**Kick-off: home hand-training set**

A home-health brand has asked us to make, under contract, an air-driven rehabilitation glove set. It is for people whose left hand is weak or mildly stiff after a stroke and who train at a table without a therapist. The set holds a powered left glove, a tabletop pump unit, a sensing glove with which the healthy hand leads the weak one, and a spiked massage ball. Volume is 30,000 sets a year. It sells at a middle price, so cost matters in every choice.

What it must do:

- Take the hand from straight to a fist: at least 160° of bend summed along each finger and 90° along the thumb, in 3 s or less.
- Give at least 0.06 N m at any finger joint, closing and opening. Never exceed 0.25 N m, even with a fault.
- Let the user leave any digit out of the exercise, with the healthy hand and no tools.
- Fit fingers up to 60 mm round at the base, and a little finger up to 54 mm, all tapering to 50 mm or less at the tip.
- Powered glove under 200 g, whole set under 850 g.
- Pump unit within 150 × 130 mm and 65 mm high with its hose unplugged. Hose at least 0.9 m long.
- Two hours of training on a charge, from an ordinary 5 V, 2 A supply with a USB Type-C plug.
- No electric wiring on the powered glove, and no lead between the hands.
- If the user stops it, or the controller hangs, the air must leave every digit in use. The set will be assessed to IEC 60601-1-11 for home use.
- The sensing glove answers a light squeeze and survives one of 60 N.

Our maker is an injection moulder with a sewing room. It has no blow moulding and no extrusion, and its sewing machines are ordinary ones, so a needle must be able to reach every seam.

The designer's answer:

**What the hand asks for**

The hard cases are the two ends of the stroke. In a full fist the actuator is stretched and fights its own stiffness. When the hand is straight, only vacuum can hold it open, and vacuum can never pass about 100 kPa. I size for 0.06 N m at both ends, then check the 0.25 N m ceiling at the highest pressure the pump can reach.

**Design decisions**

1. **A bellows on the back of each digit, tied to cloth underneath.** Pressure lengthens it, the cloth cannot stretch, so the digit curls. Vacuum reverses this. The wearer's own joints are the pivots, so the glove needs no hinges to line up with them.
   - The corrugated tube is 15.8 mm over the crests and 9.8 mm in the bore. Mean diameter is 12.8 mm, so the area is 129 mm². Its centre line runs 11 mm over the cloth.
   - A 13 mm tube with 10 mm mean bore would sit at about 9.6 mm. At 87 kPa it gives 79 × 0.087 × 9.6 = 66 N mm before fold stiffness. Stiffness takes over a third in my tube, so the thinner one misses 0.06 N m.

2. **Torque at both ends.** I estimate the fold stiffness at 0.82 N/mm a section.
   - The little finger is worst, at 36° a section. Its section grows from 18.2 mm free to 16.5 + 11 × 0.628 = 23.4 mm, which costs 4.3 N. At +87 kPa: (11.2 − 4.3) N × 11 mm = 0.076 N m.
   - Straight, at −71 kPa: (9.1 − 1.4) N × 11 mm = 0.085 N m.

3. **One length of tube per digit, bought by the metre.** We cannot blow bellows. Moulding them one section at a time would mean 33 sections and 38 air joints. A continuous tube needs two welds a digit, ten in all. It is TPE on a polypropylene base, so it welds to PP end fittings.

4. **Clips that carry no air.** Twenty-eight PP clips hold the tubes down. Where the digit bends they are 16.5 mm apart on the fingers and 18 mm on the thumb. An 0.8 mm rib in each lies in one groove of the tube. Their needle holes stand 9.3 mm from the centre line, outside the 8.4 mm band, so an ordinary needle reaches them from above.

5. **Webbing takes the thrust.** At the 125 kPa relief setting the tube pushes with 16 N. One uncut strip of 1 mm webbing runs from socket to fingertip. At its narrowest, 13 mm, it sees 16 / 13 = 1.2 MPa. The thrust acts 11 mm above the cloth, so the end fittings have long soles with two rows of tacks. On the socket each tack of the lifted row is pulled up with 16 × 11 / 14.6 / 2 = 6 N. The tip cap's rows are closer, and with the finger held straight the squeezed folds add 1.4 N: (16 + 1.4) × 11 / 9.4 / 2 = 10 N. The thrust itself adds about 4 N of shear a tack.

6. **One air supply and five hand cocks.** Five 16 g solenoid valves on the glove would bring it from 170 g to over 240 g and put wires on it. In the unit they would need five hoses. A quarter-turn cock per digit does the job. It turns with about 35 N mm, or 3 N at the tip of its 23 mm handle. The fingers' cocks lean 10 to 12° so that shut handles can lie over each other.

7. **One pump for pressure and vacuum.** A second 110 g pump would bring the set to 860 g and still need two valves, to switch and to vent. Two three-way valves swap glove and room between the pump's outlet and inlet. Without current both rest on the inlet side, where glove and room meet in a tee, so the glove vents without passing the pump's check valves.

8. **Limits that need no software.** The home-use standard builds on IEC 60601-1, which wants safety after a single fault. So a relief valve opens at +125 kPa and a vacuum breaker at −82 kPa. The drives also return through a cut-off that a timer holds on only while the controller pulses it. The start/pause key has its own latch on that cut-off.

9. **Two cells.** 3.7 V × 5.2 Ah = 19.2 Wh; at 8.2 W that is 2.3 h. One cell would give 1.2 h. The 1 A charger then needs more than five hours, which suits overnight charging.

10. **A single palm switch in the sensing glove.** All open digits move together, so sensing each finger would command nothing extra. A sprung key presses a switch through a silicone pad. Stops take the rest of a hard squeeze. A 433 MHz radio replaces the lead.

**Air lines**

- Hose 4 × 7 mm, 1.06 m long; glove branches 3 × 6 mm; tubes in the unit 2.5 × 5 mm. All are silicone, with thick walls so that bends stay open under vacuum.
- Four branches fan forward from the distributor. The thumb's leaves at the back and loops round to its cock.
- Ribs in the manifold clamp the hose and the thumb's branch over their barbs.
- The air plug seals on two O-rings and pulls out by hand.

**How the pieces are made**

- *Clips, sockets, caps:* moulded PP. The 840,000 clips a year justify a multi-cavity mould. Needle holes come from a bar of core pins.
- *Cocks, air plug and socket:* moulded acetal, which slides well. The cock liner is moulded TPE.
- *Manifold, distributor, pump shells, sensor case:* moulded ABS, parted at rims and seams. The shells have 2.8 mm walls.
- *Cloth:* cuffs, finger pockets and sensing-glove halves are drawn over pads; flat pieces are die-cut.
- *Lens:* laser-cut smoked acrylic, so only lit marks show.
- *Bought:* bellows tube, webbing, hoses, pump, valves, relief valves, cells, connectors, screws, ball.

**Order of assembly**

1. Sew cuff, back panel and straps.
2. Draw each tube through its clips, weld on socket and cap in the open, and leak-test under water.
3. Sew the strips and pockets, then tack each tested digit on from above.
4. Join distributor, branches, hose and cocks; lay them in the tray, push the cocks' links onto the digits' sockets, sew the tray to the cuff, screw on the cover and snap in the cock plugs.
5. Fit valves, pump, cells and control board in the lower shell, and light guide, mask, display board and lens in the upper. Plug in the leads, close with four screws and stick the feet over them.
6. Weld the sensor case, sew the sensing glove and slip the sensor into its pocket.

For service, the feet peel off, the pump unit opens with the four screws under them, and its leads unplug. A worn-out sensor is changed whole.

**Check against the brief**

| Target | Verdict |
|---|---|
| Bend 160° / 90° | Met: 200° (little finger 180°), thumb 100° |
| Stroke within 3 s | To be tested; estimate 1.9 s |
| 0.06 N m both ways | Met by calculation: 0.076 N m at worst; fold stiffness and the cloth's drag to be tested, with 0.016 N m to spare for them |
| Never over 0.25 N m | Met by calculation: 0.19 N m at the relief setting; 0.23 N m at the pump's own 150 kPa limit |
| Leave out any digit | Met: five cocks; not yet met for an index finger shut off about 70% bent |
| Finger size | Met: pockets 68 mm round inside at the mouth, little finger 60 mm, all 56 mm at the tip, for fingers of 60, 54 and 50 mm |
| Mass | Met: glove 170 g of 200 g, set 750 g of 850 g |
| Unit size | Met: 135 × 115 × 57 mm on its feet, within 150 × 130 × 65 mm |
| Hose 0.9 m | Met: 1.06 m |
| Two hours, USB Type-C | Met by calculation: 2.3 h with new cells and the pump always running; worn cells will give less, under 2 h below 85% capacity, where the pack must be changed |
| No wiring on the glove, no lead between hands | Met: air lines and radio only |
| Vents on stop or hang | Met by the valves' rest position for every digit whose cock is open; the cut-off circuit is to be tested |
| IEC 60601-1-11 | To be tested |
| Light squeeze, 60 N | To be tested |
| Needle reaches every seam | Not met yet: needle holes clear the tubes from above, but no ordinary machine's arm enters the closed finger pockets, so they must be sewn flat and closed last, by a seam not in the model yet |
| Middle price | Not costed: parts and sewing have to be priced at 30,000 sets a year |

**Trade-offs I accept, and points still open**

- The torque suits a weak or mildly stiff hand. It will not open a strongly clenched one.
- A shut cock traps air, so that finger stays where it is after a stop until the cock is opened. Open: the cock has to vent the digit when shut, or the buyer must say whether it may hold its air.
- The thumb clears the index finger by 5 mm when they move together. If the index is shut off about 70% bent, a fully bent thumb meets it. The thumb must stand further off: even with that vent, the folds would draw the index back with only about 0.025 N m, too little for a stiff finger.
- Only O-ring friction holds the air plug, against 34 mm² × 0.125 MPa = 4.3 N. It has to be measured, with a catch added if it falls short.
- The bellows tube is a special extrusion, and its supplier has to be secured early.

design.py (build123d, millimetres) builds the pieces and their assembly, and ends with product, the parts list, where each made piece names the folder of its shop programs. Its other words: bodies: what moves as one, the first standing still; joins: how the copies of a body hold; joints: a tree, each at 0 in the pose drawn; stops: copies that meet at the end of a range; followers: pushed along until they touch; cables: drawn only; order: each copy with the way it comes from, and how far; show: about six seconds of the product at work; stands: false if it is held, hung or bolted down; mounted: what a wall, door or bench holds; beside: lies by the product; slings: cloth or cord fast to two bodies; bends: pressed aside as the other moves; limbs: a latch, tab or flap that bends as part of its piece; yearly: how many are made in a year; spec: the ratings, loads, sizes and flows of such a product; drives: what moves each axis; tools: tool points with their payload. Part 1 of 3:

FILE: design.py
"""Pneumatic rehabilitation glove set: powered left glove, pump unit, sensing glove and spiked ball."""

from collections import defaultdict
from functools import cache
from math import asin, atan2, copysign, cos, degrees, hypot, radians, sin, tan

from build123d import *


# ---- Where the units stand. The hand's x runs to the fingers, y to the little finger, z out of its back.
HAND = Pos(137, -445, 217) * Rot(90, 0, 112.5) * Rot(20, 3, 0)
UNIT = Pos(-1, 12, 0) * Rot(0, 0, 115)
FIST = Pos(-248, 162, 0) * Rot(90, 0, 0)
BALL_AT = (-3, -108)

# ---- Digits
PITCH = {"Finger": 16.5, "Thumb": 18}  # from clip to clip along the cloth: all four fingers alike
AXIS_H = 11  # the bellows' centre line over the cloth
CREST_R, ROOT_R, BELLOWS_WALL, FOLD_R, FOLD_PITCH = 7.9, 5.5, 0.6, 0.2, 2.6  # corrugated tube of 15.8 mm; FOLD_R: inside each turn of the wall
FOLDS = 7  # from clip to clip; the clips cover the first and the last
FREE_L = FOLDS * FOLD_PITCH
SPIGOT_R, SPIGOT_L, SPIGOT_BORE_R, COLLAR_R = ROOT_R - BELLOWS_WALL + 0.2, 3.6, 4, 5.7  # 0.4 tight in the tube's last two roots, which is the stock that melts
CLIP_W, CLIP_R, WAIST_W, CLIP_SQUEEZE = 6, 8.4, 9, 0.25
CLIP_RIB_R, CLIP_RIB_W = 6.7, 0.8  # lies in one groove of the bellows
FOOT_W, FOOT_H, SOLE_H, HEEL_W, TOE_W = 22, 1.4, 2, 15, 20.6
TACK_Y, TACK_D, TACK_SPAN = 9.3, 1.3, 3  # pairs of needle holes, clear of the bellows from above
CLIP_TACKS = ((0, TACK_Y),)
END_R, CAP_WALL = 8.1, 1.4  # of base socket and tip cap
SOCKET_NOSE, SOCKET_SOLE, SOCKET_TACKS = 6, (-9, 12), ((-5.8, 5), (8.8, 8.7))
CAP_L, CAP_SOLE, CAP_TACKS = 7, (-10, 6), ((-6.8, TACK_Y), (2.6, TACK_Y))
# Root (x, y, z) and (heading, pitch, roll); the sections that lie on the hand (count, bend aside, twist); the flexures (count, bend of each as posed, full bend)
# The thumb stands off toward the palm, so that it closes outside the curled index finger, with 5 mm between them all through their common stroke.
DIGITS = {
    "thumb": ((24, -47.7, -17.9), (-34.5, 37, 70), (2, 22, -22), (4, 13, 100)),
    "index": ((46.8, -28.6, 0.5), (-16, 0, 0), (1, 16, 0), (6, 7, 200)),
    "middle": ((54.8, -7.4, 0.5), (-10.5, 0, 0), (1, 16, 0), (6, 17, 200)),
    "ring": ((45.2, 13.6, 0.5), (4.5, 0, 0), (1, 0, 0), (6, 17, 200)),
    "little": ((39.8, 34.8, 0.4), (12, 0, -1), (1, -4, 0), (5, 17, 180)),
}

# ---- Cloth: nylon-faced neoprene. The back of each digit is one strip of woven webbing 38 x 1, sewn down so that its tail sinks halfway into the cuff.
CLOTH, CUFF_T, WEBBING_T, POCKET_T = 1.5, 2, 1, 1
FINGER_W, SHOULDER_R, FLANK, TAIL_W, THUMB_ROOT = 23.5, 4.5, 5.5, 13, 8  # the thumb's strip keeps its width so far behind its first flexure
HEM_INSET, STITCHES, STITCH_L = 1.5, 5, 2  # the seam along each edge of a strip; STITCHES from clip to clip
# Pockets: the sections that each covers, and its straight flank at the mouth and at the tip; 68 and 60 round inside at the mouth, 56 at the tip
POCKETS = {"Thumb pocket": ("thumb", 3, 7.5), "Index pocket": ("index", 4, 7.5), "Finger pocket": ("middle", 4, 7.5), "Little pocket": ("little", 3, 3.5)}
TIP_FLANK, TIP_CENTRE, WINDOW_D, WINDOW_AT, SEAM_GAP = 1.5, -8, 5, 1.5, 0.3  # a window under the middle joint, WINDOW_AT sections from the mouth
CUFF_FROM, CUFF_TO, PALM_TO, PALM_EDGE = -20, 62, 43, 16  # the palm's edge on the little finger's side is free, so that the cuff opens flat
SEAM_DEPTH, SEAM_ROLL, PALM_R = 16, 12, 22  # the side seams' plane under the back of the hand
CUFF = Pos(0, 0, -SEAM_DEPTH) * Rot(SEAM_ROLL, 0, 0)
# x, then y of the centres of the thumb's flank and the little finger's
CUFF_ROWS = ((-28, -21, 6), (-10, -21, 8.5), (8, -22.2, 15), (24, -26, 27), (40, -31.5, 36.5), (58, -36.3, 42), (66, -37.8, 43))
# The ball of the thumb, which carries its socket and first clip: foot, distance ahead of it, depth of the centre under it, radius
THENAR_ROWS = ((0, -10, 17, 14.5), (0, 10, 15.6, 15), (1, 0, 15.3, 14.7), (2, 0, 13.6, 13))
PANEL_LITTLE, PANEL_THUMB, PANEL_ANGLE, PANEL_R = 27.5, -36.2, 33, 23.7
FLAP_W, FLAP_LAP, FLAP_RUN = 32, (20, 14), 22  # FLAP_LAP: angle and radius over which it is sewn on the cuff's back
STRAP_TAB_W, STRAP_WEB_W, STRAP_PALM_W, STRAP_RISE = 14, 10, 22, 4.5
NARROW_W, NARROW_L = 13, 62
HOOK_PATCH, HOOK_TAB, HOOK_T = (28, 18), (16, 9), 0.6
BINDING_W, BINDING_T, THREAD_D, STITCH_INSET = 4, 0.5, 0.5, 1
CUFF_BINDING_W, ZIGZAG_W, ZIGZAG_PITCH, CROSS_SEAM, CROSS_SEAM_AT = 2.8, 3, 3, (3, 9), 28

# ---- Air lines and cocks
LINE_H = 8.5  # tubes' centre over the cloth
TUBE_D, TUBE_BORE, HOSE_D, HOSE_BORE = 6, 3, 7, 4  # the thick wall keeps the thumb's loop open under vacuum
BARB_L, LONG_BARB_L, BARB_CONE, BARB_GRIP, AIR_BORE = 7, 8, 2.2, 0.4, 2
HOSE_BARB, TUBE_BARB, INNER_BARB = (4, 4.4, 4.9), (3.2, 4, 4.5), (2.8, 3.4, 3.8)  # across tip, shank and ridge
BARREL_R, BARREL_UNDER, BARREL_OVER = 4.5, 6.4, 5.5
BORE_R, GLAND_L, STEM_R, RUNNING = 3.4, 7, 2.3, 0.15
BORE_FLOOR, JOURNAL_FROM = -GLAND_L / 2, GLAND_L / 2
LINER_L, LINER_T, LINER_KEY = 4.8, 1.35, (1.2, 0.4)  # squeezed by 18%, the liner fills 83% of its gland and holds the plug with 35 N mm
HUB_R, HANDLE_TOP, HANDLE_L, WING_T, WING_ROOT, WING_H = 4.5, 12, 23, 2.6, 4.6, 3.6
LUG_ANGLE, LUG_H, COCK_TURN = 45, 1.4, 90  # two lugs stop the quarter turn
BEAD, BEAD_W, SPLIT_W, SPLIT_TOP = 0.35, 2.8, 1.6, -2.6  # the stem's split end snaps under the barrel
COCKS = {"index": (17, -12), "middle": (23, -12), "ring": (17, -12), "little": (17, -10)}  # distance behind the socket, and the lean that lets shut handles lie over each other
LOOP_REACH = 19, 33
THUMB_COCK = Pos(-4.5, -49, -6.2) * Rot(0, 0, -6) * Rot(0, 13, 0) * Rot(-14, 0, 0)

# ---- Manifold
COVER_BACK, COVER_FRONT, COVER_CORNER, COVER_END, COVER_SIDE, COVER_H = -18.5, 19.5, 14, 35.5, 32, 14
TRAY_WALL, TRAY_LEAN, COVER_WALL, COVER_TOP, LABEL_T, LABEL_INSET = 1.3, 1.4, 2.6, 1.9, 0.25, 2.2
COVER_SCREWS, COVER_POST, COVER_SEAT = ((-11.5, -11.5), (-11.5, 11.5), (11, 4)), 7, 8.5  # under the label
TRAY_TACKS, GRIP_X, GRIP_W, GRIP_SQUEEZE = ((-11, -4), (-11, 4), (9, -11), (9, 18)), -8.4, 10, 0.3
GALLERY_X, GALLERY_Y, GALLERY_Z, GALLERY_WALL, LID_T = (-7, 1), (-26, 32), (4.5, 10.9), 1.3, 1.1
OUTLETS, HOSE_Y, LOOP_Y = {"index": -18, "middle": -3, "ring": 10.5, "little": 28.5}, 22, -22

# ---- Pump unit: x to the user's right, keys and air socket toward -y
CASE_L, CASE_W, CASE_H, CASE_R, CASE_WALL = 135, 115, 57, 28, 2.8
CASE_FLOOR, CASE_SEAM, CASE_LEAN, CASE_EDGE = 2, 29.5, 2.6, 3.5
FLOOR = CASE_FLOOR + CASE_WALL
LENS_L, LENS_W, LENS_R, LENS_T, LENS_GAP = 121, 101, 21, 1.5, 0.4
ROOF = CASE_H - LENS_T - CASE_WALL
DRAFT, LIP_T, LIP_H, LIP_PLAY, LIP_BREAK = 0.6, 1.2, 1.5, 0.25, 15
USB_SLOT, USB_RECESS, USB_DEPTH = (9.4, 3.6), (12.8, 7), 1.9  # USB Type-C: the receptacle, and the 12.35 x 6.5 grip of its plug
NOSE_D, NOSE_L, GRIP_D, GRIP_L = 6.3, 12, 9, 14
RING_BORE, RING_CORD, RING_ROOT, RING_GROOVE, RINGS_Z = 4, 1.5, 4.2, 2, (-9.8, -6.8)  # two O-rings, squeezed by a fifth
SOCKET_D, SOCKET_FLANGE, SOCKET_SEAT, SOCKET_BORE, SOCKET_Z = 9.6, 13, 6.6, 1.8, (-13.4, -1.7)  # behind the wall
PORT_D, PORT_CHAMFER, LEAD_IN = 7.8, 0.4, (8, 2)  # the case's hole clears the 7.2 of the O-rings; the socket's cone, across and long, is the first to touch them
CASE_SCREWS = [(x, y) for x in (-46, 46) for y in (-44.5, 44.5)]
VENTS = [(x, y) for x in range(-20, 21, 5) for y in (-45, -19)]
PUMP_Y, PUMP_Z, PUMP_FACE, HEAD_D, HEAD_L, MOTOR_D, MOTOR_L, NOZZLE_SPAN = 5, 22, -34, 30, 25, 27.7, 37, 14
SLEEVE_T, SLEEVE_L, SADDLE_X, SADDLE_W, SADDLE_T, SADDLE_SPAN = 2, 24, 9, 12, 2.5, 45
CRADLE_D = MOTOR_D + 2 * 0.7 * SLEEVE_T  # squeezes the foam by 30%
VALVE_SIDE, VALVE_HEAD, VALVE_COIL, PORT_L = 14, 10, 20, 6
VALVE_X, VALVE_Y, VALVE_Z = -16.5, {"pressure": -19, "vacuum": -35.5}, FLOOR + VALVE_SIDE / 2
INNER_D, INNER_BORE, INNER_BEND, TEE_ARM = 5, 2.5, 7.5, 9  # the thick wall keeps the bends open under vacuum
INLET_TEE_X, OUTLET_TEE_X, GLOVE_TEE_Z = -57, 4, 32.5
RELIEF_AT, BREAKER_AT, RELIEF_D, RELIEF_H = (-30, -27, 24.5), (INLET_TEE_X, 1, VALVE_Z), 8, 13  # the limits of pressure and of vacuum
GAUGE_AT, GAUGE_SIDE, GAUGE_H, GAUGE_PORT_D = (50.5, 3), 7, 3.5, 3  # the pressure sensor XGZP6859D, under the control board, with its plain port
HOSE_CLIP = (4.8, 0.4, 3)  # its tube is stretched by a fifth, and held by a spring clip: bore, thickness, width
PACK_Y, PACK_L, PACK_D = 42, 68, 18.8  # two 18650 cells in a shrink sleeve
BOARD_T, CONTROL_X, CONTROL_W, CONTROL_TOP = 1.6, (34, 64.2), 74, 27.9
CONTROL_SCREWS = ((38, -11), (38, 11), (57.5, -12), (57.5, 12))
HEADERS = {"pressure": (38, -21), "vacuum": (38, -31)}  # JST PH, 2 mm pitch
PACK_HEADER, PUMP_HEADER, XH_SIZE = (39.2, 31.6), (37.7, 20.6), (7.4, 5.75, 7)  # JST XH, 2.5 mm pitch
RIBBON_HEADER, DISPLAY_HEADER, RIBBON_WAYS = (52.5, -32), (20, -14), 8
AERIAL_AT, AERIAL_TURN = (60.8, -24.6), 115  # its leg on the control board, and the side to which its coil stands
AERIAL_R, AERIAL_WIRE, AERIAL_ROOM, AERIAL_COIL, AERIAL_LEG, AERIAL_PAD = 2, 0.5, 0.6, 17, 2.4, 1.7
DISPLAY_L, DISPLAY_W, DISPLAY_TOP = 96, 72, 44
DISPLAY_SCREWS = [(x, y) for x in (-44, 44) for y in (-15, 31)]
DIGITS_AT, DIGITS_SIZE = (0, 20), (50.3, 19)
KEYS = [(k * 18.3, -27) for k in range(-2, 3)]
LEVEL_LAMPS = [(62 * sin(radians(5.8 * k)), 54.5 - 62 * cos(radians(5.8 * k))) for k in range(-4, 5)]
GAUGE_LAMPS = [(19 + 4.6 * k, 33) for k in (-1, 0, 1)]
SINGLE_LAMPS = [(-13, 4.5), (0, 4.5), (13, 4.5), (33, 22), (33, 15)]  # modes, run, pause
LAMPS = LEVEL_LAMPS + SINGLE_LAMPS + GAUGE_LAMPS
LAMP_D, MASK_WALL, MASK_FOOT, SPRING_D, SPRING_WIRE, SPRING_FREE = 3.4, 1.2, 0.25, 10, 0.5, 11
WEB_AT, WEB_SIZE, MASK_T, GUIDE_T, GUIDE_D, GUIDE_FOOT = (4, 12.5), (68, 48), 1.2, 1.5, 3, 1  # the light guide's rods begin 0.4 over the lamps
TIMER_SIGHT = 2.5  # the timer's window reaches further toward the seated user

# ---- Sensing glove: x to the wrist, y to the thumb, z out of the palm
FIST_OUTLINE = ((18, 0), (66, 0), (150, 19), (150, 68), (112, 79), (78, 103), (18, 92))
FIST_CORNERS, FIST_WRIST, FIST_DEPTH, FIST_ROUND = (18, 80, 18, 18, 40, 40, 18), 120, 18, 17
COLLAR_H, STALL_SIZE, STALL_X = 0.6, (22.4, 27.4), (-2, 44)  # the stalls are 71 round inside
STALLS = [12 + 22.9 * k for k in range(4)]
THUMB_HOLE, THUMB_D, THUMB_L, THUMB_HEADING, THUMB_RISE = (81, 72), 26.5, 34, 146, 40  # 74 round inside
OPENING_AT, OPENING_SIZE, SLIT_Y, SLIT_W = (58, 49), (26, 44), 39, 8  # the back is slit from its opening to the wrist, and the flap shuts it
POCKET_AT, FIST_FLAP_AT, FIST_FLAP, FIST_FLAP_R, FIST_HOOK_Y = (51, 41), (96, 48), (36, 48), 13, 57
SENSOR_L, SENSOR_W, SENSOR_R, SENSOR_WALL, SENSOR_SKIN, SENSOR_SEAM, SENSOR_H = 42, 26, 5, 1.2, 1.5, 7.7, 11.9
SENSOR_BOARD_Z, SENSOR_BOARD_T, SWITCH_X, SWITCH_H, SWITCH_TRAVEL, SWITCH_GAP = 5.1, 1, 4.5, 2.5, 0.25, 0.3
CELL_L, CELL_W, CELL_T, CELL_X, SENSOR_LEADS = 30, 20, 3, -1.4, ((-17.6, -5), (-17.6, 5))
TONGUE_ROOT, TONGUE_TIP, TONGUE_W, KEY_X, KEY_SIZE, KEY_H = -16, 12, 18.6, 9.5, (2.4, 14), 1.4
KEY_TURN, KEY_PAD_D = 1.5, 5  # the switch is home at KEY_TURN; the silicone pad over it then gives until the stops land, and passes on 5.5 N at most of a 60 N squeeze
KEY_STOPS, STOP_Y, STOP_SIZE, KEY_BEAM = {KEY_X: 1.2, -2.5: 0.5}, 8.6, (2, 1.2), (1.2, 2.4)  # x and travel of each pair of stops; a beam, thick and deep, joins the two
CHARGE_LAMP = (16.6, -7.2)

# ---- Ball
# A massage ball as sold: soft PVC in one piece, blown up through a needle valve
BALL_R, BALL_WALL, SPIKE_TIP, SPIKE_FOOT_R, SPIKE_END_R, BALL_VALVE = 26, 1.8, 32.5, 3.1, 0.8, (5, 7)
SPIKE_RINGS = {8: 20, 25: 18, 42: 15, 59: 10, 76: 5}  # latitude: spikes

SCREW_HOLE = 2.6  # clears the 2.2 tapping screws
BASE = (Align.CENTER, Align.CENTER, Align.MIN)


# ======== Shared features

def span(solid, axis, start, end):
    """What lies of a solid between two planes square to x (0), y (1) or z (2)."""
    low, high = [-300] * 3, [300] * 3
    low[axis], high[axis] = start, end
    return solid & Solid.make_box(*(b - a for a, b in zip(low, high)), Plane(low))


def post(at, start, end, d, draft=DRAFT):
    """A round boss or core along z that is d across at its free end and grows toward its start."""
    way, length = (1 if end > start else -1), abs(end - start)
    return Solid.make_cone(d / 2 + length * tan(radians(draft)), d / 2, length, Plane((*at, start), z_dir=(0, 0, way)))


def rod(at, way, d, length):
    return Solid.make_cylinder(d / 2, length, Plane(at, z_dir=way))


def rib(at, size, start, end):
    """A drafted rib along z that has its size at its free end."""
    grow = 2 * abs(end - start) * tan(radians(DRAFT))
    with BuildPart() as wall:
        for z, more in ((start, grow), (end, 0)):
            with BuildSketch(Plane((*at, z))):
                Rectangle(size[0] + more, size[1] + more)
        loft(ruled=True)
    return wall.part


def barb(at, way, size=TUBE_BARB, length=BARB_L, root=1):
    """A hose barb; its root reaches back into the wall that carries it."""
    tip, shank, ridge = (d / 2 for d in size)
    with BuildPart() as nipple:
        with BuildSketch(Plane.XZ):
            Polygon((0, -root), (shank, -root), (shank, length - BARB_CONE), (ridge, length - BARB_CONE), (tip, length), (0, length), align=None)
        revolve(axis=Axis.Z)
    return Plane(at, z_dir=way) * nipple.part


def tube(path, d, bore=0):
    with BuildPart() as line:
        with BuildSketch(Plane(path @ 0, z_dir=path % 0)):
            Circle(d / 2)
            if bore:
                Circle(bore / 2, mode=Mode.SUBTRACT)
        sweep(path=path)
    return line.part


def barbed_tube(path, d=TUBE_D, bore=TUBE_BORE, size=TUBE_BARB, length=LONG_BARB_L):
    """A tube between two barbs of that size, and of that length at most."""
    # The barbs stretch its ends; the bore is drawn widened there, and the bulge outside is left out
    with BuildPart() as line:
        add(tube(path, d, bore))
        add([rod(path @ end, path % end * inward, size[1] - BARB_GRIP, length - BARB_CONE) for end, inward in ((0, 1), (1, -1))], mode=Mode.SUBTRACT)
    return line.part


def point(frame, *xyz):
    return (frame * Pos(*xyz)).position


def way(frame, *xyz):
    return point(frame, *xyz) - frame.position


def eased(solid, end, radius):
    """A pocket's tool, rounded at its lower (0) or upper (-1) face."""
    return solid.fillet(radius, solid.faces().sort_by(Axis.Z)[end].edges())


def slab(outline, z, thickness):
    with BuildPart() as plate:
        extrude(outline.moved(Pos(0, 0, z)), amount=thickness, dir=(0, 0, 1))
    return plate.part


# ======== Digits

def kind(digit):
    return "Thumb" if digit == "thumb" else "Finger"


def on_arc(length, bend, share):
    """A frame on the arc that leaves the origin along x and bends down; its two tangents together are that long."""
    if not bend:
        return Pos(share * length, 0, 0)
    centre = Pos(0, 0, -length / 2 / tan(radians(bend / 2)))
    return centre * Rot(0, share * bend, 0) * centre.inverse()


def bellows_length(digit):
    """Of a flexure's section as posed, along the tangents of its centre line."""
    return PITCH[kind(digit)] + 2 * AXIS_H * tan(radians(DIGITS[digit][3][1] / 2))


@cache
def chain(digit):
    """The frames of a digit's socket, clips and cap on the hand, each in the sole of its foot."""
    root, (heading, pitch, roll), (fixed, aside, twist), (free, bend, _) = DIGITS[digit]
    clips = [Pos(*root) * Rot(0, 0, heading) * Rot(0, pitch, 0) * Rot(roll, 0, 0)]
    for k in range(fixed):
        clips.append(clips[-1] * Pos(FREE_L / 2 + SOCKET_NOSE * (k == 0), 0, AXIS_H) * Rot(0, 0, aside) * Rot(twist, 0, 0) * Pos(FREE_L / 2, 0, -AXIS_H))
    for _ in range(free):
        clips.append(clips[-1] * on_arc(PITCH[kind(digit)], bend, 1))
    return clips


def fold_faces(frames, depth):
    """A skin of the bellows at a depth under its outer face: a round root or crest at each frame, and straight flanks between."""
    half, low, high = FOLD_PITCH / 2, ROOT_R + FOLD_R, CREST_R - BELLOWS_WALL - FOLD_R
    slope = atan2(high - low, half) + asin((BELLOWS_WALL + 2 * FOLD_R) / hypot(half, high - low))
    turns, rims = [], []
    for k, frame in enumerate(frames):
        centre, r = (high, FOLD_R + BELLOWS_WALL - depth) if k % 2 else (low, -FOLD_R - depth)
        first, last = -slope * (k > 0), slope * (k < len(frames) - 1)
        turn = [(abs(r) * sin(a), 0, -centre - r * cos(a)) for a in (first, (first + last) / 2, last)]
        turns.append(frame * Face.revolve(Edge.make_three_point_arc(*turn), 360, Axis.X))
        rims += [frame * Edge.make_circle(-z, Plane((x, 0, 0), x_dir=(0, 0, -1), z_dir=(1, 0, 0))) for x, _, z in turn[::2]]
    return turns + [Face.make_surface_from_curves(a, b) for a, b in zip(rims[1::2], rims[2::2])]


@cache
def make_bellows(length, bend):
    """What lies between the middles of two clips, from groove to groove."""
    # A digit's bellows is one unbroken length, cut from a coil of corrugated tube. It is drawn a section at a time, so that each can flex
    first, inner, steps = Pos(FOLD_PITCH, 0, 0), length - 2 * FOLD_PITCH, 2 * (FOLDS - 2)
    bent = [first * on_arc(inner, bend, k / steps) for k in range(steps + 1)]
    frames = [Pos(k * FOLD_PITCH / 2, 0, 0) for k in (0, 1)] + bent + [bent[-1] * Pos(k * FOLD_PITCH / 2, 0, 0) for k in (1, 2)]
    with BuildSketch(Plane((0, 0, 0), x_dir=(0, 0, -1), z_dir=(1, 0, 0))) as cut:
        Circle(ROOT_R)
        Circle(ROOT_R - BELLOWS_WALL, mode=Mode.SUBTRACT)
    with BuildPart() as bellows:
        add(Solid(Shell([frames[0] * cut.sketch.face(), *fold_faces(frames, 0), *fold_faces(frames, BELLOWS_WALL), frames[-1] * cut.sketch.face()])))
    return bellows.part


def needle_holes(tacks):
    return [rod((x + along * TACK_SPAN / 2, side * y, -1), (0, 0, 1), TACK_D, SOLE_H + 1) for x, y in tacks for along in (-1, 1) for side in (-1, 1)]


def sole(start, end, width):
    """The heel or the toe of an end fitting, which leads the bellows' moment into the cloth."""
    with BuildPart() as plate:
        with BuildSketch(Plane.YZ.offset(start)):
            Rectangle(width, SOLE_H, align=(Align.CENTER, Align.MIN))
        extrude(amount=end - start, taper=DRAFT)
        fillet(plate.faces().sort_by(Axis.X)[-1 if end > start else 0].edges().sort_by(SortBy.LENGTH)[:2], 1.2)
    return plate.part


def band(r, behind, ahead):
    """A round band on its waist, parted at x = 0; a long side has draft."""
    with BuildSketch(Plane.YZ) as outline:
        with Locations((0, AXIS_H)):
            Circle(r)
        with Locations((0, FOOT_H / 2)):
            Rectangle(WAIST_W, AXIS_H / 2, align=(Align.CENTER, Align.MIN))
    with BuildPart() as ring:
        for reach in (-behind, ahead):
            extrude(outline.sketch, amount=reach, taper=DRAFT * (abs(reach) > CLIP_W / 2))
    return ring.part


@cache
def make_clip():
    """A band that carries no air. The tube is pinched flat and drawn through it, and springs out with the rib in a groove; the foot is tacked to the strip on both sides."""
    with BuildPart() as clip:
        add(band(CLIP_R, CLIP_W / 2, CLIP_W / 2))
        add(rod((-CLIP_W, 0, AXIS_H), (1, 0, 0), 2 * CLIP_RIB_R, 2 * CLIP_W), mode=Mode.SUBTRACT)
        add([rod((side * CLIP_RIB_W / 2, 0, AXIS_H), (side, 0, 0), 2 * (CREST_R - CLIP_SQUEEZE), CLIP_W) for side in (-1, 1)], mode=Mode.SUBTRACT)
        fillet(clip.edges().filter_by(GeomType.CIRCLE).group_by(SortBy.RADIUS)[0], 0.3)
        with BuildSketch(Plane.YZ) as foot:
            Rectangle(FOOT_W, FOOT_H, align=(Align.CENTER, Align.MIN))
            Rectangle(WAIST_W, 2 * FOOT_H, align=(Align.CENTER, Align.MIN))
            fillet(foot.vertices().group_by(Axis.Y)[1], 0.6)
        extrude(amount=CLIP_W / 2, both=True)
        with BuildSketch(Plane.YZ):  # cores the waist
            with Locations((0, FOOT_H + 0.3)):
                SlotOverall(WAIST_W - 2 * FOOT_H, 1)
        extrude(amount=CLIP_W / 2, both=True, mode=Mode.SUBTRACT)
        add(needle_holes(CLIP_TACKS), mode=Mode.SUBTRACT)
    return clip.part


def spigot(shoulder, side, reach):
    """Points to that side along x, from a collar that reaches back to its wall. A heated tool melts it and the tube's end, which is then pushed home; the bead stays in sight."""
    with BuildPart() as stub:
        with BuildSketch(Plane((shoulder, 0, AXIS_H), x_dir=(side, 0, 0), z_dir=(0, 1, 0))):
            Polygon((-reach, SPIGOT_BORE_R - 0.1), (SPIGOT_L, SPIGOT_BORE_R), (SPIGOT_L, SPIGOT_R - 0.4), (SPIGOT_L - 0.6, SPIGOT_R), (0, SPIGOT_R), (0, COLLAR_R), (-reach, COLLAR_R + 0.1), align=None)
        revolve(axis=Axis((0, 0, AXIS_H), (1, 0, 0)))
    return stub.part


SOCKET_FLOOR = CLIP_W / 2 - CAP_WALL  # where the barb stands


@cache
def make_base_socket():
    """A hollow band with the barb behind its wall, and ahead of it the spigot on which the bellows is welded."""
    with BuildPart() as socket:
        add([band(END_R, CLIP_W / 2, SOCKET_NOSE), sole(0, SOCKET_SOLE[0], HEEL_W), sole(0, SOCKET_SOLE[1], TOE_W)])
        along = Plane((0, 0, AXIS_H), z_dir=(1, 0, 0))
        add([along * post((0, 0), start, end, 2 * (END_R - CAP_WALL), 1.5) for start, end in ((-CLIP_W, SOCKET_FLOOR), (SOCKET_NOSE, CLIP_W / 2))], mode=Mode.SUBTRACT)
        add(spigot(SOCKET_NOSE, 1, SOCKET_NOSE - CLIP_W / 2))
        add([barb((SOCKET_FLOOR, 0, LINE_H), (-1, 0, 0)), Pos(0, 0, LINE_H - AXIS_H) * along.location * post((0, 0), SOCKET_FLOOR + 0.5, -CLIP_W / 2, TUBE_BARB[1], 1)])
        add([rod((CLIP_W, 0, LINE_H), (-1, 0, 0), AIR_BORE, CLIP_W + BARB_L), *needle_holes(SOCKET_TACKS)], mode=Mode.SUBTRACT)
    return socket.part


def cap_outline(inset):
    with BuildSketch(Plane.YZ) as outline:
        with Locations((0, AXIS_H)):
            Circle(END_R - inset)
            Rectangle(2 * (END_R - inset), AXIS_H - SOLE_H / 2 - inset, align=(Align.CENTER, Align.MAX))
    return outline.sketch


@cache
def make_tip_cap():
    """Shuts the bellows, whose end is welded on its spigot."""
    deep = CAP_L - CAP_WALL
    with BuildPart() as cap:
        extrude(cap_outline(0), amount=CAP_L, dir=(1, 0, 0), taper=1)
        fillet(cap.faces().sort_by(Axis.X)[-1].edges().sort_by(Axis.Z)[1:], 1.6)
        add([sole(0, end, FOOT_W) for end in CAP_SOLE])
        extrude(cap_outline(CAP_WALL - 0.2), amount=deep, dir=(1, 0, 0), taper=1, mode=Mode.SUBTRACT)
        add(spigot(0, -1, deep))
        add(needle_holes(CAP_TACKS), mode=Mode.SUBTRACT)
    return cap.part


# ======== Cloth of the powered glove

def strip_section():
    """The webbing over the back of a finger, in y and z."""
    with BuildSketch() as section:
        for depth, mode in ((0, Mode.ADD), (WEBBING_T, Mode.SUBTRACT)):
            with Locations((0, -depth)):
                RectangleRounded(FINGER_W - 2 * depth, FINGER_W, SHOULDER_R - depth, align=(Align.CENTER, Align.MAX), mode=mode)
        Rectangle(FINGER_W, 2 * (SHOULDER_R + FLANK), mode=Mode.INTERSECT)
    return Plane.YZ * section.sketch


def hem_stitch(frame, side):
    """One stitch of the seam along a strip's edge."""
    return rod(point(frame, -STITCH_L / 2, side * (FINGER_W / 2 - 0.1), HEM_INSET - SHOULDER_R - FLANK), way(frame, 1, 0, 0), THREAD_D + 0.2, STITCH_L)


@cache
def make_strip(digit):
    # A digit's strip runs uncut from under the socket to the fingertip, and alone bears the bellows' thrust. It is drawn a section at a time, so that each can flex
    # It is cut straight, so that its flanks gather as the finger curls, and come taut and stop it when it is straight.
    arc = PITCH[kind(digit)], DIGITS[digit][3][1]
    with BuildPart() as strip:
        with BuildLine():
            ThreePointArc(*(on_arc(*arc, share).position for share in (0, 0.5, 1)))
        sweep(strip_section())
        add([hem_stitch(on_arc(*arc, (k + 0.5) / STITCHES), side) for k in range(STITCHES) for side in (-1, 1)])
    return strip.part


@cache
def make_strip_tip():
    """The strip's round end, gathered over the fingertip by its seam."""
    with BuildPart() as tip:
        revolve(strip_section().split(Plane.XZ), axis=Axis.Z, revolution_arc=180)
        add([hem_stitch(Rot(0, 0, (k + 0.5) * 90 / STITCHES), -1) for k in range(2 * STITCHES)])
    return tip.part


@cache
def make_strip_tail(digit):
    """The strip's other end, trimmed narrow, from the socket's heel to the first flexure."""
    socket, *clips = chain(digit)[:DIGITS[digit][2][0] + 1]
    stations = [socket * Pos(x, 0, 0) for x in SOCKET_SOLE] + [clips[0] * Pos(x, 0, 0) for x in (-CLIP_W / 2, 0)]
    if digit == "thumb":
        stations[-1:] = clips[0] * Pos(CLIP_W / 2, 0, 0), clips[1] * Pos(-THUMB_ROOT, 0, 0)
    with BuildPart() as tail:
        for frame in stations:
            with BuildSketch(Plane(frame * Plane.YZ.location)):
                Rectangle(TAIL_W, WEBBING_T, align=(Align.CENTER, Align.MAX))
        loft(ruled=True)
        if digit == "thumb":
            extrude(stations[-1] * strip_section(), amount=THUMB_ROOT, dir=way(stations[-1], 1, 0, 0))
    return tail.part


def pocket_ring(flank, depth):
    """Points round a pocket's section in y and z, at a depth under its outer face: square-shouldered under the strip, and round on the palm's side."""
    shoulder, palm, top = SHOULDER_R - WEBBING_T - depth, FINGER_W / 2 - WEBBING_T - depth, FINGER_W / 2 - SHOULDER_R
    half = [Vector(k * top / 3, shoulder - SHOULDER_R) for k in range(3)] + [Vector(top, -SHOULDER_R) + Vector(0, shoulder).rotate(Axis.Z, -a) for a in (0, 45, 90)]
    half += [Vector(palm, -SHOULDER_R - 1)] + [Vector(0, -SHOULDER_R - flank) + Vector(palm, 0).rotate(Axis.Z, -a) for a in (6, 27, 48, 69, 90)]
    return half + [Vector(-p.X, p.Y) for p in half[-2:0:-1]]


def pocket_station(name, sections):
    """The frame and the flank of a pocket, so many sections from its mouth."""
    digit, count, flank = POCKETS[name]
    return on_arc(PITCH[kind(digit)], DIGITS[digit][3][1], sections), flank + (TIP_FLANK - flank) * sections / count


def finger_form(name, depth, past=0):
    """A finger that tapers from the pocket's mouth at x = 0, and ends in a dome under the cap."""
    count, centre = POCKETS[name][1], Vector(0, TIP_CENTRE)
    stations = [(*pocket_station(name, k / 2), 1) for k in range(2 * count + 1)]
    stations += [(stations[-1][0] * Pos((FINGER_W / 2 - WEBBING_T - depth) * sin(radians(a)), 0, 0), TIP_FLANK, cos(radians(a))) for a in (20, 38, 54, 68, 80)]
    with BuildPart() as form:
        for k, (frame, flank, size) in enumerate(stations):
            with BuildSketch(Plane(frame * Plane.YZ.location)) as section:
                with BuildLine():
                    Spline(*(centre + (p - centre) * size for p in pocket_ring(flank, depth)), periodic=True)
                make_face()
            if not k:
                mouth = section.sketch
        loft()
        if past:
            extrude(mouth, amount=past, dir=(-1, 0, 0))
    return form.part


def pocket_window(name):
    """Where the punch enters, from the side and through the fold on the palm's side."""
    frame, flank = pocket_station(name, WINDOW_AT)
    return point(frame, 0, -FINGER_W / 2, WEBBING_T - SHOULDER_R - flank - FINGER_W / 2)


@cache
def make_pocket(name):
    """One piece of stretch cloth, smooth inside from its mouth to its closed tip; the strip's edges are sewn down on it."""
    with BuildPart() as pocket:
        add(finger_form(name, 0))
        add(finger_form(name, POCKET_T), mode=Mode.SUBTRACT)
        if name != "Thumb pocket":
            add(rod(pocket_window(name), (0, 1, 0), WINDOW_D, FINGER_W), mode=Mode.SUBTRACT)
    return pocket.part


def cuff_edges(thumb, little, depth, palm):
    """The cuff's section from the thumb's seam to the little finger's, over the back or under the palm."""
    flank = [SEAM_DEPTH - y * sin(radians(SEAM_ROLL)) for y in (thumb, little)]
    if palm:
        arcs = (thumb - flank[0] + PALM_R, PALM_R, 180, 270), (little + flank[1] - PALM_R, PALM_R, 270, 360)
    else:
        arcs = (thumb, flank[0], 180, 90 - SEAM_ROLL), (little, flank[1], 90 - SEAM_ROLL, 0)
    first, last = (Edge.make_three_point_arc(*(Vector(y, 0) + Vector(r - depth, 0).rotate(Axis.Z, a) for a in (a0, (a0 + a1) / 2, a1))) for y, r, a0, a1 in arcs)
    return [first, Edge.make_line(first @ 1, last @ 0), last]


def cuff_form(palm, depth, skirt, thenar=True):
    """The hand with the ball of its thumb, at a depth under the cuff's outer face; it reaches past the side seams by the skirt."""
    past = Vector(0, skirt if palm else -skirt)
    with BuildPart() as form:
        for x, thumb, little in CUFF_ROWS:
            edges = cuff_edges(thumb, little, depth, palm)
            with BuildSketch(Plane.YZ.offset(x)):
                with BuildLine():
                    add(edges)
                    Polyline(edges[-1] @ 1, edges[-1] @ 1 + past, edges[0] @ 0 + past, edges[0] @ 0)
                make_face()
        loft()
        if thenar:
            for foot, x, under, r in THENAR_ROWS:
                with BuildSketch(Plane(CUFF.inverse() * chain("thumb")[foot] * Pos(x, 0, -under) * Plane.YZ.location)):
                    Circle(r - depth)
            loft()
        split(bisect_by=Plane((0, 0, past.Y), z_dir=(0, 0, -past.Y)))
    return form.part


def cuff_half(palm, end):
    with BuildPart() as half:
        add(cuff_form(palm, 0, 1))
        add(cuff_form(palm, CUFF_T, 2), mode=Mode.SUBTRACT)
        split(bisect_by=Plane.XY, keep=Keep.BOTTOM if palm else Keep.TOP)
        split(bisect_by=Plane.YZ.offset(CUFF_FROM))
        split(bisect_by=Plane.YZ.offset(end), keep=Keep.BOTTOM)
        if palm:
            split(bisect_by=Plane.XZ.offset(-PALM_EDGE))
    return half.part


@cache
def make_cuff_back():
    return cuff_half(False, CUFF_TO)


@cache
def make_cuff_palm():
    return cuff_half(True, PALM_TO)


@cache
def make_cuff_binding():
    with BuildPart() as tape:
        for palm in (False, True):
            half = span(cuff_form(palm, -BINDING_T, 1, False) - cuff_form(palm, 0, 2, False), 0, CUFF_FROM, CUFF_FROM + CUFF_BINDING_W)
            add(span(span(half, 2, -300, 0), 1, -300, PALM_EDGE) if palm else span(half, 2, 0, 300))
    return tape.part


@cache
def make_zigzag_stitch():
    """The seam between cuff and back panel, which runs along y."""
    turns = [Vector(ZIGZAG_W * (k % 2 - 0.5), k * ZIGZAG_PITCH / 2) for k in range(int(2 * (PANEL_LITTLE - PANEL_THUMB) / ZIGZAG_PITCH) + 1)]
    with BuildPart() as thread:
        with BuildSketch():
            Polygon(*(p + Vector(THREAD_D, 0) for p in turns), *(p - Vector(THREAD_D, 0) for p in turns[::-1]), align=None)
        extrude(amount=THREAD_D / 2, both=True)
    return thread.part


def panel_corners():
    """The back panel's flat part: from the cuff to where each finger's own cloth begins."""
    index, middle, ring = (chain(d)[1] for d in ("index", "middle", "ring"))
    front = [point(clip, 0, side * (FINGER_W / 2 - 0.3), 0) for clip in (ring, middle, index) for side in (1, -1)][:-1]
    return [(CUFF_TO, PANEL_THUMB), (CUFF_TO, PANEL_LITTLE), *((p.X, p.Y) for p in front), (index.position.X, PANEL_THUMB)]


@cache
def make_back_panel():
    corners = panel_corners()
    with BuildPart() as panel:
        with BuildSketch(Plane.XY.offset(-CLOTH)):
            Polygon(*corners[::-1], align=None)
        extrude(amount=CLOTH)
        with BuildSketch(Plane.XZ.offset(-PANEL_THUMB)):
            with Locations((CUFF_TO, -CLOTH)):
                Rectangle(corners[-1][0] - CUFF_TO, CLOTH, align=Align.MIN)
        revolve(axis=Axis((0, PANEL_THUMB, -PANEL_R), (1, 0, 0)), revolution_arc=PANEL_ANGLE)
    return panel.part


def strap_end(steps):
    """The frame at which those steps of a strap end."""
    at = Location()
    for kind, amount, size in steps:
        centre, turn = (Pos(0, 0, -size), Rot(0, amount, 0)) if kind == "bend" else (Pos(0, size, 0), Rot(0, 0, amount))
        at *= Pos(amount, 0, 0) if kind == "run" else centre * turn * centre.inverse()
    return at


def strap(width, thickness, steps, round_ends):
    """A strap that starts along x on z = 0: ("run", length, width at its end), ("bend", angle downward, inner radius), ("turn", angle to the left, radius)."""
    with BuildPart() as band:
        if round_ends[0]:
            Cylinder(width / 2, thickness, align=BASE)
            split(bisect_by=Plane.YZ, keep=Keep.BOTTOM)
        for k, (kind, amount, size) in enumerate(steps):
            at = strap_end(steps[:k])
            if kind == "run":
                with BuildSketch(Plane(at)):
                    Polygon((0, -width / 2), (amount, -size / 2), (amount, size / 2), (0, width / 2), align=None)
                extrude(amount=thickness)
                width = size
                continue
            with BuildSketch(Plane(at * Plane.YZ.location)):
                Rectangle(width, thickness, align=(Align.CENTER, Align.MIN))
            centre, axis = ((0, 0, -size), (0, 1, 0)) if kind == "bend" else ((0, size, 0), (0, 0, 1))
            revolve(axis=Axis(point(at, *centre), way(at, *axis)), revolution_arc=amount)
        if round_ends[1]:
            with BuildSketch(Plane(strap_end(steps))):
                Circle(width / 2)
                split(bisect_by=Plane.YZ)
            extrude(amount=thickness)
    return band.part


FLAP_STEPS = (("run", 3, FLAP_W), ("bend", *FLAP_LAP), ("run", CUFF_T, FLAP_W), ("bend", 90, PALM_R - 1), ("run", FLAP_RUN, FLAP_W))
FLAP_PLACE = CUFF * Pos(1, 4, 0) * Rot(0, 0, -74) * Rot(180, 0, 0) * Pos(0, 0, PALM_R) * strap_end(FLAP_STEPS[:-1]).inverse()
STRAP_STEPS = (("run", 12, STRAP_TAB_W), ("run", 22, STRAP_WEB_W), ("bend", 105 + STRAP_RISE, 5), ("run", 37.7, STRAP_WEB_W), ("bend", 75, 8),
               ("run", 4, STRAP_WEB_W), ("turn", 20, 30), ("run", 16, STRAP_PALM_W), ("run", 28, STRAP_PALM_W))
STRAP_PLACE = CUFF * Pos(41, -40, 21.9) * Rot(0, 0, -10) * Rot(0, -STRAP_RISE, 0)


@cache
def make_wrist_flap():
    return strap(FLAP_W, CUFF_T, FLAP_STEPS, (False, True))


@cache
def make_flap_binding():
    # Of each binding only the fold on the outside is drawn
    steps = lambda width: [(kind, amount, width if kind == "run" else size + CUFF_T) for kind, amount, size in FLAP_STEPS]
    with BuildPart() as tape:
        add(strap(FLAP_W, BINDING_T, steps(FLAP_W), (False, True)))
        add(strap(FLAP_W - 2 * BINDING_W, BINDING_T, steps(FLAP_W - 2 * BINDING_W), (False, True)), mode=Mode.SUBTRACT)
    return tape.part


@cache
def make_border(size, radius, width, thickness):
    """A binding or a line of thread that runs round a rectangle."""
    with BuildPart() as border:
        with BuildSketch():
            RectangleRounded(*size, radius)
            RectangleRounded(size[0] - 2 * width, size[1] - 2 * width, radius - width, mode=Mode.SUBTRACT)
        extrude(amount=thickness)
    return border.part


def make_box_stitch(tape):
    return make_border(tuple(side - 2 * STITCH_INSET for side in tape), 2, THREAD_D, THREAD_D)


@cache
def make_broad_strap():
    return strap(STRAP_TAB_W, CLOTH, STRAP_STEPS, (True, True))


@cache
def make_narrow_strap():
    with BuildPart() as band:
        with BuildSketch():
            SlotOverall(NARROW_L, NARROW_W)
        extrude(amount=CLOTH)
    return band.part


@cache
def make_hook_tape(size):
    """z = 0 is the face of the cloth that carries it."""
    with BuildPart() as tape:
        with BuildSketch():
            RectangleRounded(*size, 4)
        extrude(amount=HOOK_T / 2, both=True)
    return tape.part


# ======== Cocks, manifold and air lines

def sectors(start, angle, r, z, height):
    """Two opposite sectors about z."""
    with BuildPart() as pair:
        for turn in (start, start + 180):
            with BuildSketch(Plane.XZ.rotated((0, 0, turn))):
                with Locations((STEM_R, z)):
                    Rectangle(r - STEM_R, height, align=Align.MIN)
            revolve(axis=Axis.Z, revolution_arc=angle)
    return pair.solids()


def stop_notches():
    return sectors(-LUG_ANGLE / 2, LUG_ANGLE + COCK_TURN, BARREL_R + 1, BARREL_OVER - LUG_H - RUNNING, LUG_H + 1)


def liner_keys(play=0):
    """Two ribs in the bore. They end level with the ports, so that the squeezed liner grows both ways from there."""
    width, height = LINER_KEY[0] + play, LINER_KEY[1]
    return [Solid.make_box(width, 2 * height, -BORE_FLOOR, Plane((-width / 2, side * BORE_R - height, BORE_FLOOR))) for side in (-1, 1)]


@cache
def make_cock_body():
    with BuildPart() as body:
        add(rod((0, 0, -BARREL_UNDER), (0, 0, 1), 2 * BARREL_R, BARREL_UNDER + BARREL_OVER))
        add(rod((0, 0, BORE_FLOOR), (0, 0, 1), 2 * BORE_R, HANDLE_TOP), mode=Mode.SUBTRACT)
        chamfer(body.faces().sort_by(Axis.Z)[-1].inner_wires()[0].edges(), 0.2)
        add(liner_keys())
        add([barb((side * BARREL_R, 0, 0), (side, 0, 0)) for side in (-1, 1)])
        add([rod((0, 0, 0), (0, 0, -1), 2 * (STEM_R + RUNNING), HANDLE_TOP), rod((-HANDLE_L, 0, 0), (1, 0, 0), AIR_BORE, 2 * HANDLE_L), *stop_notches()], mode=Mode.SUBTRACT)
    return body.part


LINER_R = BORE_R + 0.1


@cache
def make_cock_liner():
    with BuildPart() as liner:
        add(tube(Edge.make_line((0, 0, -LINER_L / 2), (0, 0, LINER_L / 2)), 2 * LINER_R, 2 * (LINER_R - LINER_T)))
        add([*liner_keys(0.1), rod((-BARREL_R, 0, 0), (1, 0, 0), AIR_BORE, 2 * BARREL_R)], mode=Mode.SUBTRACT)
    return liner.part


def hub_core():
    return post((0, 0), HANDLE_TOP + 3, BARREL_OVER + 1.6, 5.2, 2) + post((0, 0), HANDLE_TOP, JOURNAL_FROM + 0.8, 2.4, 1)


@cache
def make_cock_plug():
    journal, shoulder, under = BORE_R - RUNNING, BARREL_OVER + RUNNING, -BARREL_UNDER - RUNNING
    with BuildPart() as plug:
        with BuildSketch(Plane.XZ):
            Polygon((0, under - 1.3), (STEM_R - 0.3, under - 1.3), (STEM_R + RUNNING + BEAD, under - 0.3), (STEM_R + RUNNING + BEAD, under), (0, under), align=None)
        revolve(axis=Axis.Z)
        Box(2 * BARREL_R, BEAD_W, 2 * HANDLE_TOP, mode=Mode.INTERSECT)
        with BuildSketch(Plane.XZ):
            Polygon((0, under - 1.3), (STEM_R - 0.4, under - 1.3), (STEM_R, under), (STEM_R, JOURNAL_FROM), (journal - 0.3, JOURNAL_FROM), (journal, JOURNAL_FROM + 0.3), (journal, shoulder),
                    (HUB_R - 0.1, shoulder), (HUB_R, HANDLE_TOP - WING_H), (HUB_R, HANDLE_TOP - 0.4), (HUB_R - 0.4, HANDLE_TOP), (0, HANDLE_TOP), align=None)
        revolve(axis=Axis.Z)
        with BuildSketch(Plane.XY.offset(HANDLE_TOP - WING_H)):
            tip = HANDLE_L / 2 - WING_T / 2
            Polygon((-tip, -WING_T / 2), (0, -WING_ROOT / 2), (tip, -WING_T / 2), (tip, WING_T / 2), (0, WING_ROOT / 2), (-tip, WING_T / 2), align=None)
            SlotOverall(HANDLE_L, WING_T)
        extrude(amount=WING_H - 0.4)
        add(sectors(-LUG_ANGLE / 2, LUG_ANGLE, HUB_R - 0.2, BARREL_OVER - LUG_H, LUG_H + 0.5))
        with BuildSketch(Plane.XZ):
            with Locations((0, SPLIT_TOP - BARREL_UNDER / 2)):
                SlotOverall(BARREL_UNDER, SPLIT_W, rotation=90)
        extrude(amount=BARREL_R, both=True, mode=Mode.SUBTRACT)
        add([rod((-HANDLE_L / 2, 0, 0), (1, 0, 0), AIR_BORE, HANDLE_L), hub_core()], mode=Mode.SUBTRACT)
    return plug.part


def cock_place(digit):
    if digit == "thumb":
        return THUMB_COCK
    behind, lean = COCKS[digit]
    return chain(digit)[0] * Pos(-behind, 0, LINE_H) * Rot(lean, 0, 0)


@cache
def make_link(digit):
    return barbed_tube(Edge.make_line((BARREL_R, 0, 0), (COCKS[digit][0] + SOCKET_FLOOR, 0, 0)))


@cache
def make_thumb_link():
    socket = THUMB_COCK.inverse() * chain("thumb")[0] * Pos(SOCKET_FLOOR, 0, LINE_H)
    with BuildLine() as path:
        out = Line((BARREL_R, 0, 0), (BARREL_R + BARB_L, 0, 0))
        Spline(out @ 1, point(socket, -BARB_L, 0, 0), tangents=(out % 1, way(socket, 1, 0, 0)))
        Line(point(socket, -BARB_L, 0, 0), socket.position)
    return barbed_tube(path.wire())

def branch_path(digit):
    """From the distributor's barb to the cock's."""
    cock = cock_place(digit)
    tip, seat, ahead = point(cock, -BARREL_R - BARB_L, 0, 0), point(cock, -BARREL_R, 0, 0), way(cock, 1, 0, 0)
    with BuildLine() as path:
        if digit == "thumb":
            out = Line((GALLERY_X[0], LOOP_Y, LINE_H), (COVER_BACK - 1, LOOP_Y, LINE_H))
            Bezier(out @ 1, out @ 1 - Vector(LOOP_REACH[0], 0, 0), tip - ahead * LOOP_REACH[1], tip)
        else:
            out = Line((GALLERY_X[1], OUTLETS[digit], LINE_H), (GALLERY_X[1] + BARB_L, OUTLETS[digit], LINE_H))
            Spline(out @ 1, tip, tangents=((1, 0, 0), ahead))
        Line(tip, seat)
    return path.wire()


@cache
def make_branch(digit):
    return barbed_tube(branch_path(digit))


GALLERY_AT, GALLERY_SIZE = (sum(GALLERY_X) / 2, sum(GALLERY_Y) / 2), (GALLERY_X[1] - GALLERY_X[0], GALLERY_Y[1] - GALLERY_Y[0])
GALLERY_PORTS = [(GALLERY_X[1], y, 1) for y in OUTLETS.values()] + [(GALLERY_X[0], y, -1) for y in (HOSE_Y, LOOP_Y)]


def gallery_outline(z, inset):
    with BuildSketch(Plane((*GALLERY_AT, z))) as outline:
        RectangleRounded(GALLERY_SIZE[0] - 2 * inset, GALLERY_SIZE[1] - 2 * inset, 2 - inset)
    return outline.sketch


@cache
def make_distributor():
    with BuildPart() as trough:
        extrude(gallery_outline(LINE_H, 0), amount=GALLERY_Z[1] - LINE_H, taper=1)
        extrude(gallery_outline(LINE_H, 0), amount=GALLERY_Z[0] - LINE_H, taper=1)
        for x, y, side in GALLERY_PORTS:
            add(barb((x, y, LINE_H), (side, 0, 0), HOSE_BARB if y == HOSE_Y else TUBE_BARB, BARB_L if side > 0 else LONG_BARB_L))
        extrude(gallery_outline(GALLERY_Z[1], GALLERY_WALL), amount=GALLERY_Z[0] + GALLERY_WALL - GALLERY_Z[1], taper=1, mode=Mode.SUBTRACT)
        for x, y, side in GALLERY_PORTS:
            add(rod((x - 2 * side, y, LINE_H), (side, 0, 0), AIR_BORE, 2 * LONG_BARB_L), mode=Mode.SUBTRACT)
    return trough.part


@cache
def make_distributor_lid():
    with BuildPart() as lid:
        extrude(gallery_outline(GALLERY_Z[1], 0.05), amount=LID_T)
        extrude(gallery_outline(GALLERY_Z[1], GALLERY_WALL + 0.05), amount=-0.8)  # tongue of the welded seam
    return lid.part


def cover_outline(z, inset=0):
    with BuildSketch() as outline:
        with BuildLine():
            ThreePointArc((COVER_BACK, -COVER_SIDE), ((COVER_BACK + COVER_CORNER) / 2, -COVER_END), (COVER_CORNER, -COVER_SIDE))
            Polyline((COVER_CORNER, -COVER_SIDE), (COVER_FRONT, 0), (COVER_CORNER, COVER_SIDE))
            ThreePointArc((COVER_CORNER, COVER_SIDE), ((COVER_BACK + COVER_CORNER) / 2, COVER_END), (COVER_BACK, COVER_SIDE))
            Line((COVER_BACK, COVER_SIDE), (COVER_BACK, -COVER_SIDE))
        make_face()
        fillet(outline.vertices().group_by(Axis.X)[1], 6.5)
        fillet(outline.vertices().group_by(Axis.X)[0], 4)
        fillet(outline.vertices().group_by(Axis.X)[-1], 60)
        if inset:
            offset(amount=-inset)
    return Pos(0, 0, z) * outline.face()


def cover_form(start, end, inset, lean):
    with BuildPart() as form:
        loft([cover_outline(start, inset), cover_outline(end, inset + lean)], ruled=True)
    return form.part


@cache
def tube_ways():
    """The notches through which the tubes leave the manifold, half in the tray and half in the cover."""
    ways = [rod((COVER_BACK - 2, y, LINE_H), (1, 0, 0), d + 0.3, 7) for y, d in ((HOSE_Y, HOSE_D), (LOOP_Y, TUBE_D))]
    for digit in OUTLETS:
        path = branch_path(digit)
        start, end = (Vector((path @ f).X, (path @ f).Y, LINE_H) for f in (0.3, 0.85))
        ways.append(rod(start, end - start, TUBE_D + 0.9, (end - start).length + 3))
    return ways


def cover_wells():
    return [post(at, COVER_H + 1, COVER_SEAT, 4.6) for at in COVER_SCREWS]


def hose_grips(start):
    """Ribs that clamp the hose and the thumb's loop on their barbs, half in the tray and half in the cover."""
    return [rib((GRIP_X, y), (1.3, GRIP_W), start, LINE_H) - rod((GRIP_X - 2, y, LINE_H), (1, 0, 0), d - 2 * GRIP_SQUEEZE, 4) for y, d in ((HOSE_Y, HOSE_D), (LOOP_Y, TUBE_D))]


@cache
def make_manifold_tray():
    with BuildPart() as tray:
        add(cover_form(LINE_H, 0, 0, TRAY_LEAN))
        add(eased(cover_form(LINE_H, TRAY_WALL, TRAY_WALL, 0.85 * TRAY_LEAN), 0, 0.6), mode=Mode.SUBTRACT)
        add([post(at, 1, COVER_POST, 4.6) for at in COVER_SCREWS] + hose_grips(1))
        for y in (-11, 4):  # cradles of the distributor
            add(rib((GALLERY_AT[0], y), (GALLERY_SIZE[0] + 2.8, 1.2), 1, GALLERY_Z[0] + 1.5))
            with Locations((GALLERY_AT[0], y, GALLERY_Z[0])):
                Box(GALLERY_SIZE[0] + 0.3, 3, 3, align=BASE, mode=Mode.SUBTRACT)
        add([rod((*at, TRAY_WALL), (0, 0, 1), 1.7, LINE_H) for at in COVER_SCREWS] + tube_ways(), mode=Mode.SUBTRACT)
        with BuildSketch():  # pairs of holes for the thread that holds it on the cuff
            with Locations(*TRAY_TACKS):
                with GridLocations(3.6, 0, 2, 1):
                    Circle(0.8)
        extrude(amount=TRAY_WALL + 0.5, mode=Mode.SUBTRACT)
    return tray.part


@cache
def make_manifold_cover():
    with BuildPart() as cover:
        add(cover_form(LINE_H, COVER_H, 0, 0.2))
        fillet(cover.faces().sort_by(Axis.Z)[-1].edges(), 1.2)
        extrude(cover_outline(LINE_H, TRAY_WALL + 0.45), amount=1.2, dir=(0, 0, -1))  # lip that locates in the leaning wall of the tray
        add(eased(cover_form(LINE_H - 1.2, COVER_H - COVER_TOP, COVER_WALL, 0.1), -1, 0.5), mode=Mode.SUBTRACT)
        extrude(cover_outline(COVER_H, LABEL_INSET - 0.35), amount=LABEL_T, dir=(0, 0, -1), mode=Mode.SUBTRACT)
        add([post(at, COVER_H - 1, COVER_POST, 7) for at in COVER_SCREWS] + hose_grips(COVER_H - 1))
        add([rod((*at, 0), (0, 0, 1), SCREW_HOLE, COVER_H) for at in COVER_SCREWS] + cover_wells() + tube_ways(), mode=Mode.SUBTRACT)
    return cover.part


@cache
def make_label():
    return slab(cover_outline(0, LABEL_INSET), 0, LABEL_T)


PLUG_PLACE = UNIT * Pos(0, -CASE_W / 2, CASE_SEAM) * Rot(90, 0, 0)  # its z points out of the unit


@cache
def make_air_plug():
    with BuildPart() as plug:
        with BuildSketch(Plane.XZ):
            Polygon((0, -NOSE_L), (NOSE_D / 2 - 0.4, -NOSE_L), (NOSE_D / 2, 0.6 - NOSE_L), (NOSE_D / 2, 0), (GRIP_D / 2 - 0.6, 0), (GRIP_D / 2 - 0.6, GRIP_L), (0, GRIP_L), align=None)
            with Locations(*[(GRIP_D / 2 - 1, 1.6 + 3.6 * k) for k in range(4)]):
                RectangleRounded(2, 2.2, 0.5)
            with Locations(*[(RING_ROOT / 2, z) for z in RINGS_Z]):
                RectangleRounded(3, RING_GROOVE, 0.3, align=(Align.MIN, Align.CENTER), mode=Mode.SUBTRACT)
        revolve(axis=Axis.Z)
        add(barb((0, 0, GRIP_L), (0, 0, 1), HOSE_BARB, LONG_BARB_L))
        add(rod((0, 0, -NOSE_L), (0, 0, 1), AIR_BORE, 40), mode=Mode.SUBTRACT)
    return plug.part


@cache
def make_plug_ring():
    with BuildPart() as ring:
        Torus((RING_BORE + RING_CORD) / 2, RING_CORD / 2)
    return ring.part


@cache
def make_hose():
    lying, out = HOSE_D / 2, way(PLUG_PLACE, 0, 0, 1)  # the middle of the hose lies on the table
    with BuildLine() as path:
        first = Line(point(HAND, GALLERY_X[0], HOSE_Y, LINE_H), point(HAND, COVER_BACK - 2, HOSE_Y, LINE_H))
        fall = Spline(first @ 1, (147, -453, 167), (178, -452, 141), (217, -450, 117), (256, -445, 90), (291, -432, 50), tangents=(first % 1, (0.55, 0.3, -0.78)))
        knee = Bezier(fall @ 1, fall @ 1 + fall % 1 * 45, (335, -395, lying), (360, -350, lying))
        table = Bezier(knee @ 1, knee @ 1 + knee % 1 * 350, (410, -30, lying), (190, 5, lying))
        end = point(PLUG_PLACE, 0, 0, GRIP_L + 9)
        rise = Bezier(table @ 1, table @ 1 + table % 1 * 60, end + out * 50, end)
        Line(rise @ 1, point(PLUG_PLACE, 0, 0, GRIP_L))
    return tube(path.wire(), HOSE_D, HOSE_BORE)


# ======== Pump unit

def case_outline(z, inset=0):
    with BuildSketch(Plane.XY.offset(z)) as outline:
        RectangleRounded(CASE_L - 2 * inset, CASE_W - 2 * inset, CASE_R - inset)
    return outline.sketch


def case_body(up, inset, end):
    """A shell's barrelled form from the seam up (1) or down (-1) to z = end, set in from the outside."""
    height, side, core = abs(end - CASE_SEAM), CASE_L / 2 - inset, CASE_L / 2 - 12
    lean = CASE_LEAN * height / (CASE_H - CASE_SEAM)
    with BuildPart() as body:
        with BuildSketch(Plane.XZ) as profile:
            with BuildLine():
                ThreePointArc((side, CASE_SEAM), (side - 0.35 * lean, CASE_SEAM + up * height / 2), (side - lean, end))
                Polyline((side - lean, end), (core, end), (core, CASE_SEAM), (side, CASE_SEAM))
            make_face()
            fillet(profile.vertices().sort_by_distance((side - lean, end, 0))[0], max(CASE_EDGE - inset, 1))
        sweep(path=case_outline(CASE_SEAM).wire())
        extrude(case_outline(CASE_SEAM, 11), amount=up * height)
    return body.part


def seam_ports():
    with BuildPart() as usb:
        with BuildSketch(Plane((CASE_L / 2 - 4, 0, CASE_SEAM), x_dir=(0, 1, 0), z_dir=(1, 0, 0))):
            RectangleRounded(*USB_SLOT, 0.8)
        extrude(amount=5)
        with BuildSketch(Plane((CASE_L / 2 + 1, 0, CASE_SEAM), x_dir=(0, 1, 0), z_dir=(1, 0, 0))):
            RectangleRounded(*USB_RECESS, 1)
        extrude(amount=-1 - USB_DEPTH)
    r, inner = PORT_D / 2, SOCKET_Z[1] + 0.2
    with BuildPart() as air:
        with BuildSketch(Plane((0, -CASE_W / 2, CASE_SEAM), x_dir=(1, 0, 0), z_dir=(0, 0, -1))):
            Polygon((0, 1), (r + PORT_CHAMFER + 1, 1), (r, -PORT_CHAMFER), (r, inner + PORT_CHAMFER), (r + PORT_CHAMFER, inner), ((SOCKET_D + 0.25) / 2, inner),
                    ((SOCKET_D + 0.25) / 2, inner - 7), (0, inner - 7), align=None)
        revolve(axis=Axis((0, 0, CASE_SEAM), (0, 1, 0)))
    return [usb.part, air.part]


def usb_pad(up):
    """Thickens the wall behind the plug's recess; less so below the seam, where the board lies."""
    thickness, reach = (2.2, 2 * USB_RECESS[1]) if up > 0 else (1.2, USB_RECESS[1])
    return rib((CASE_L / 2 - CASE_WALL + 0.3, 0), (thickness, LIP_BREAK - 1), CASE_SEAM + up * reach, CASE_SEAM)
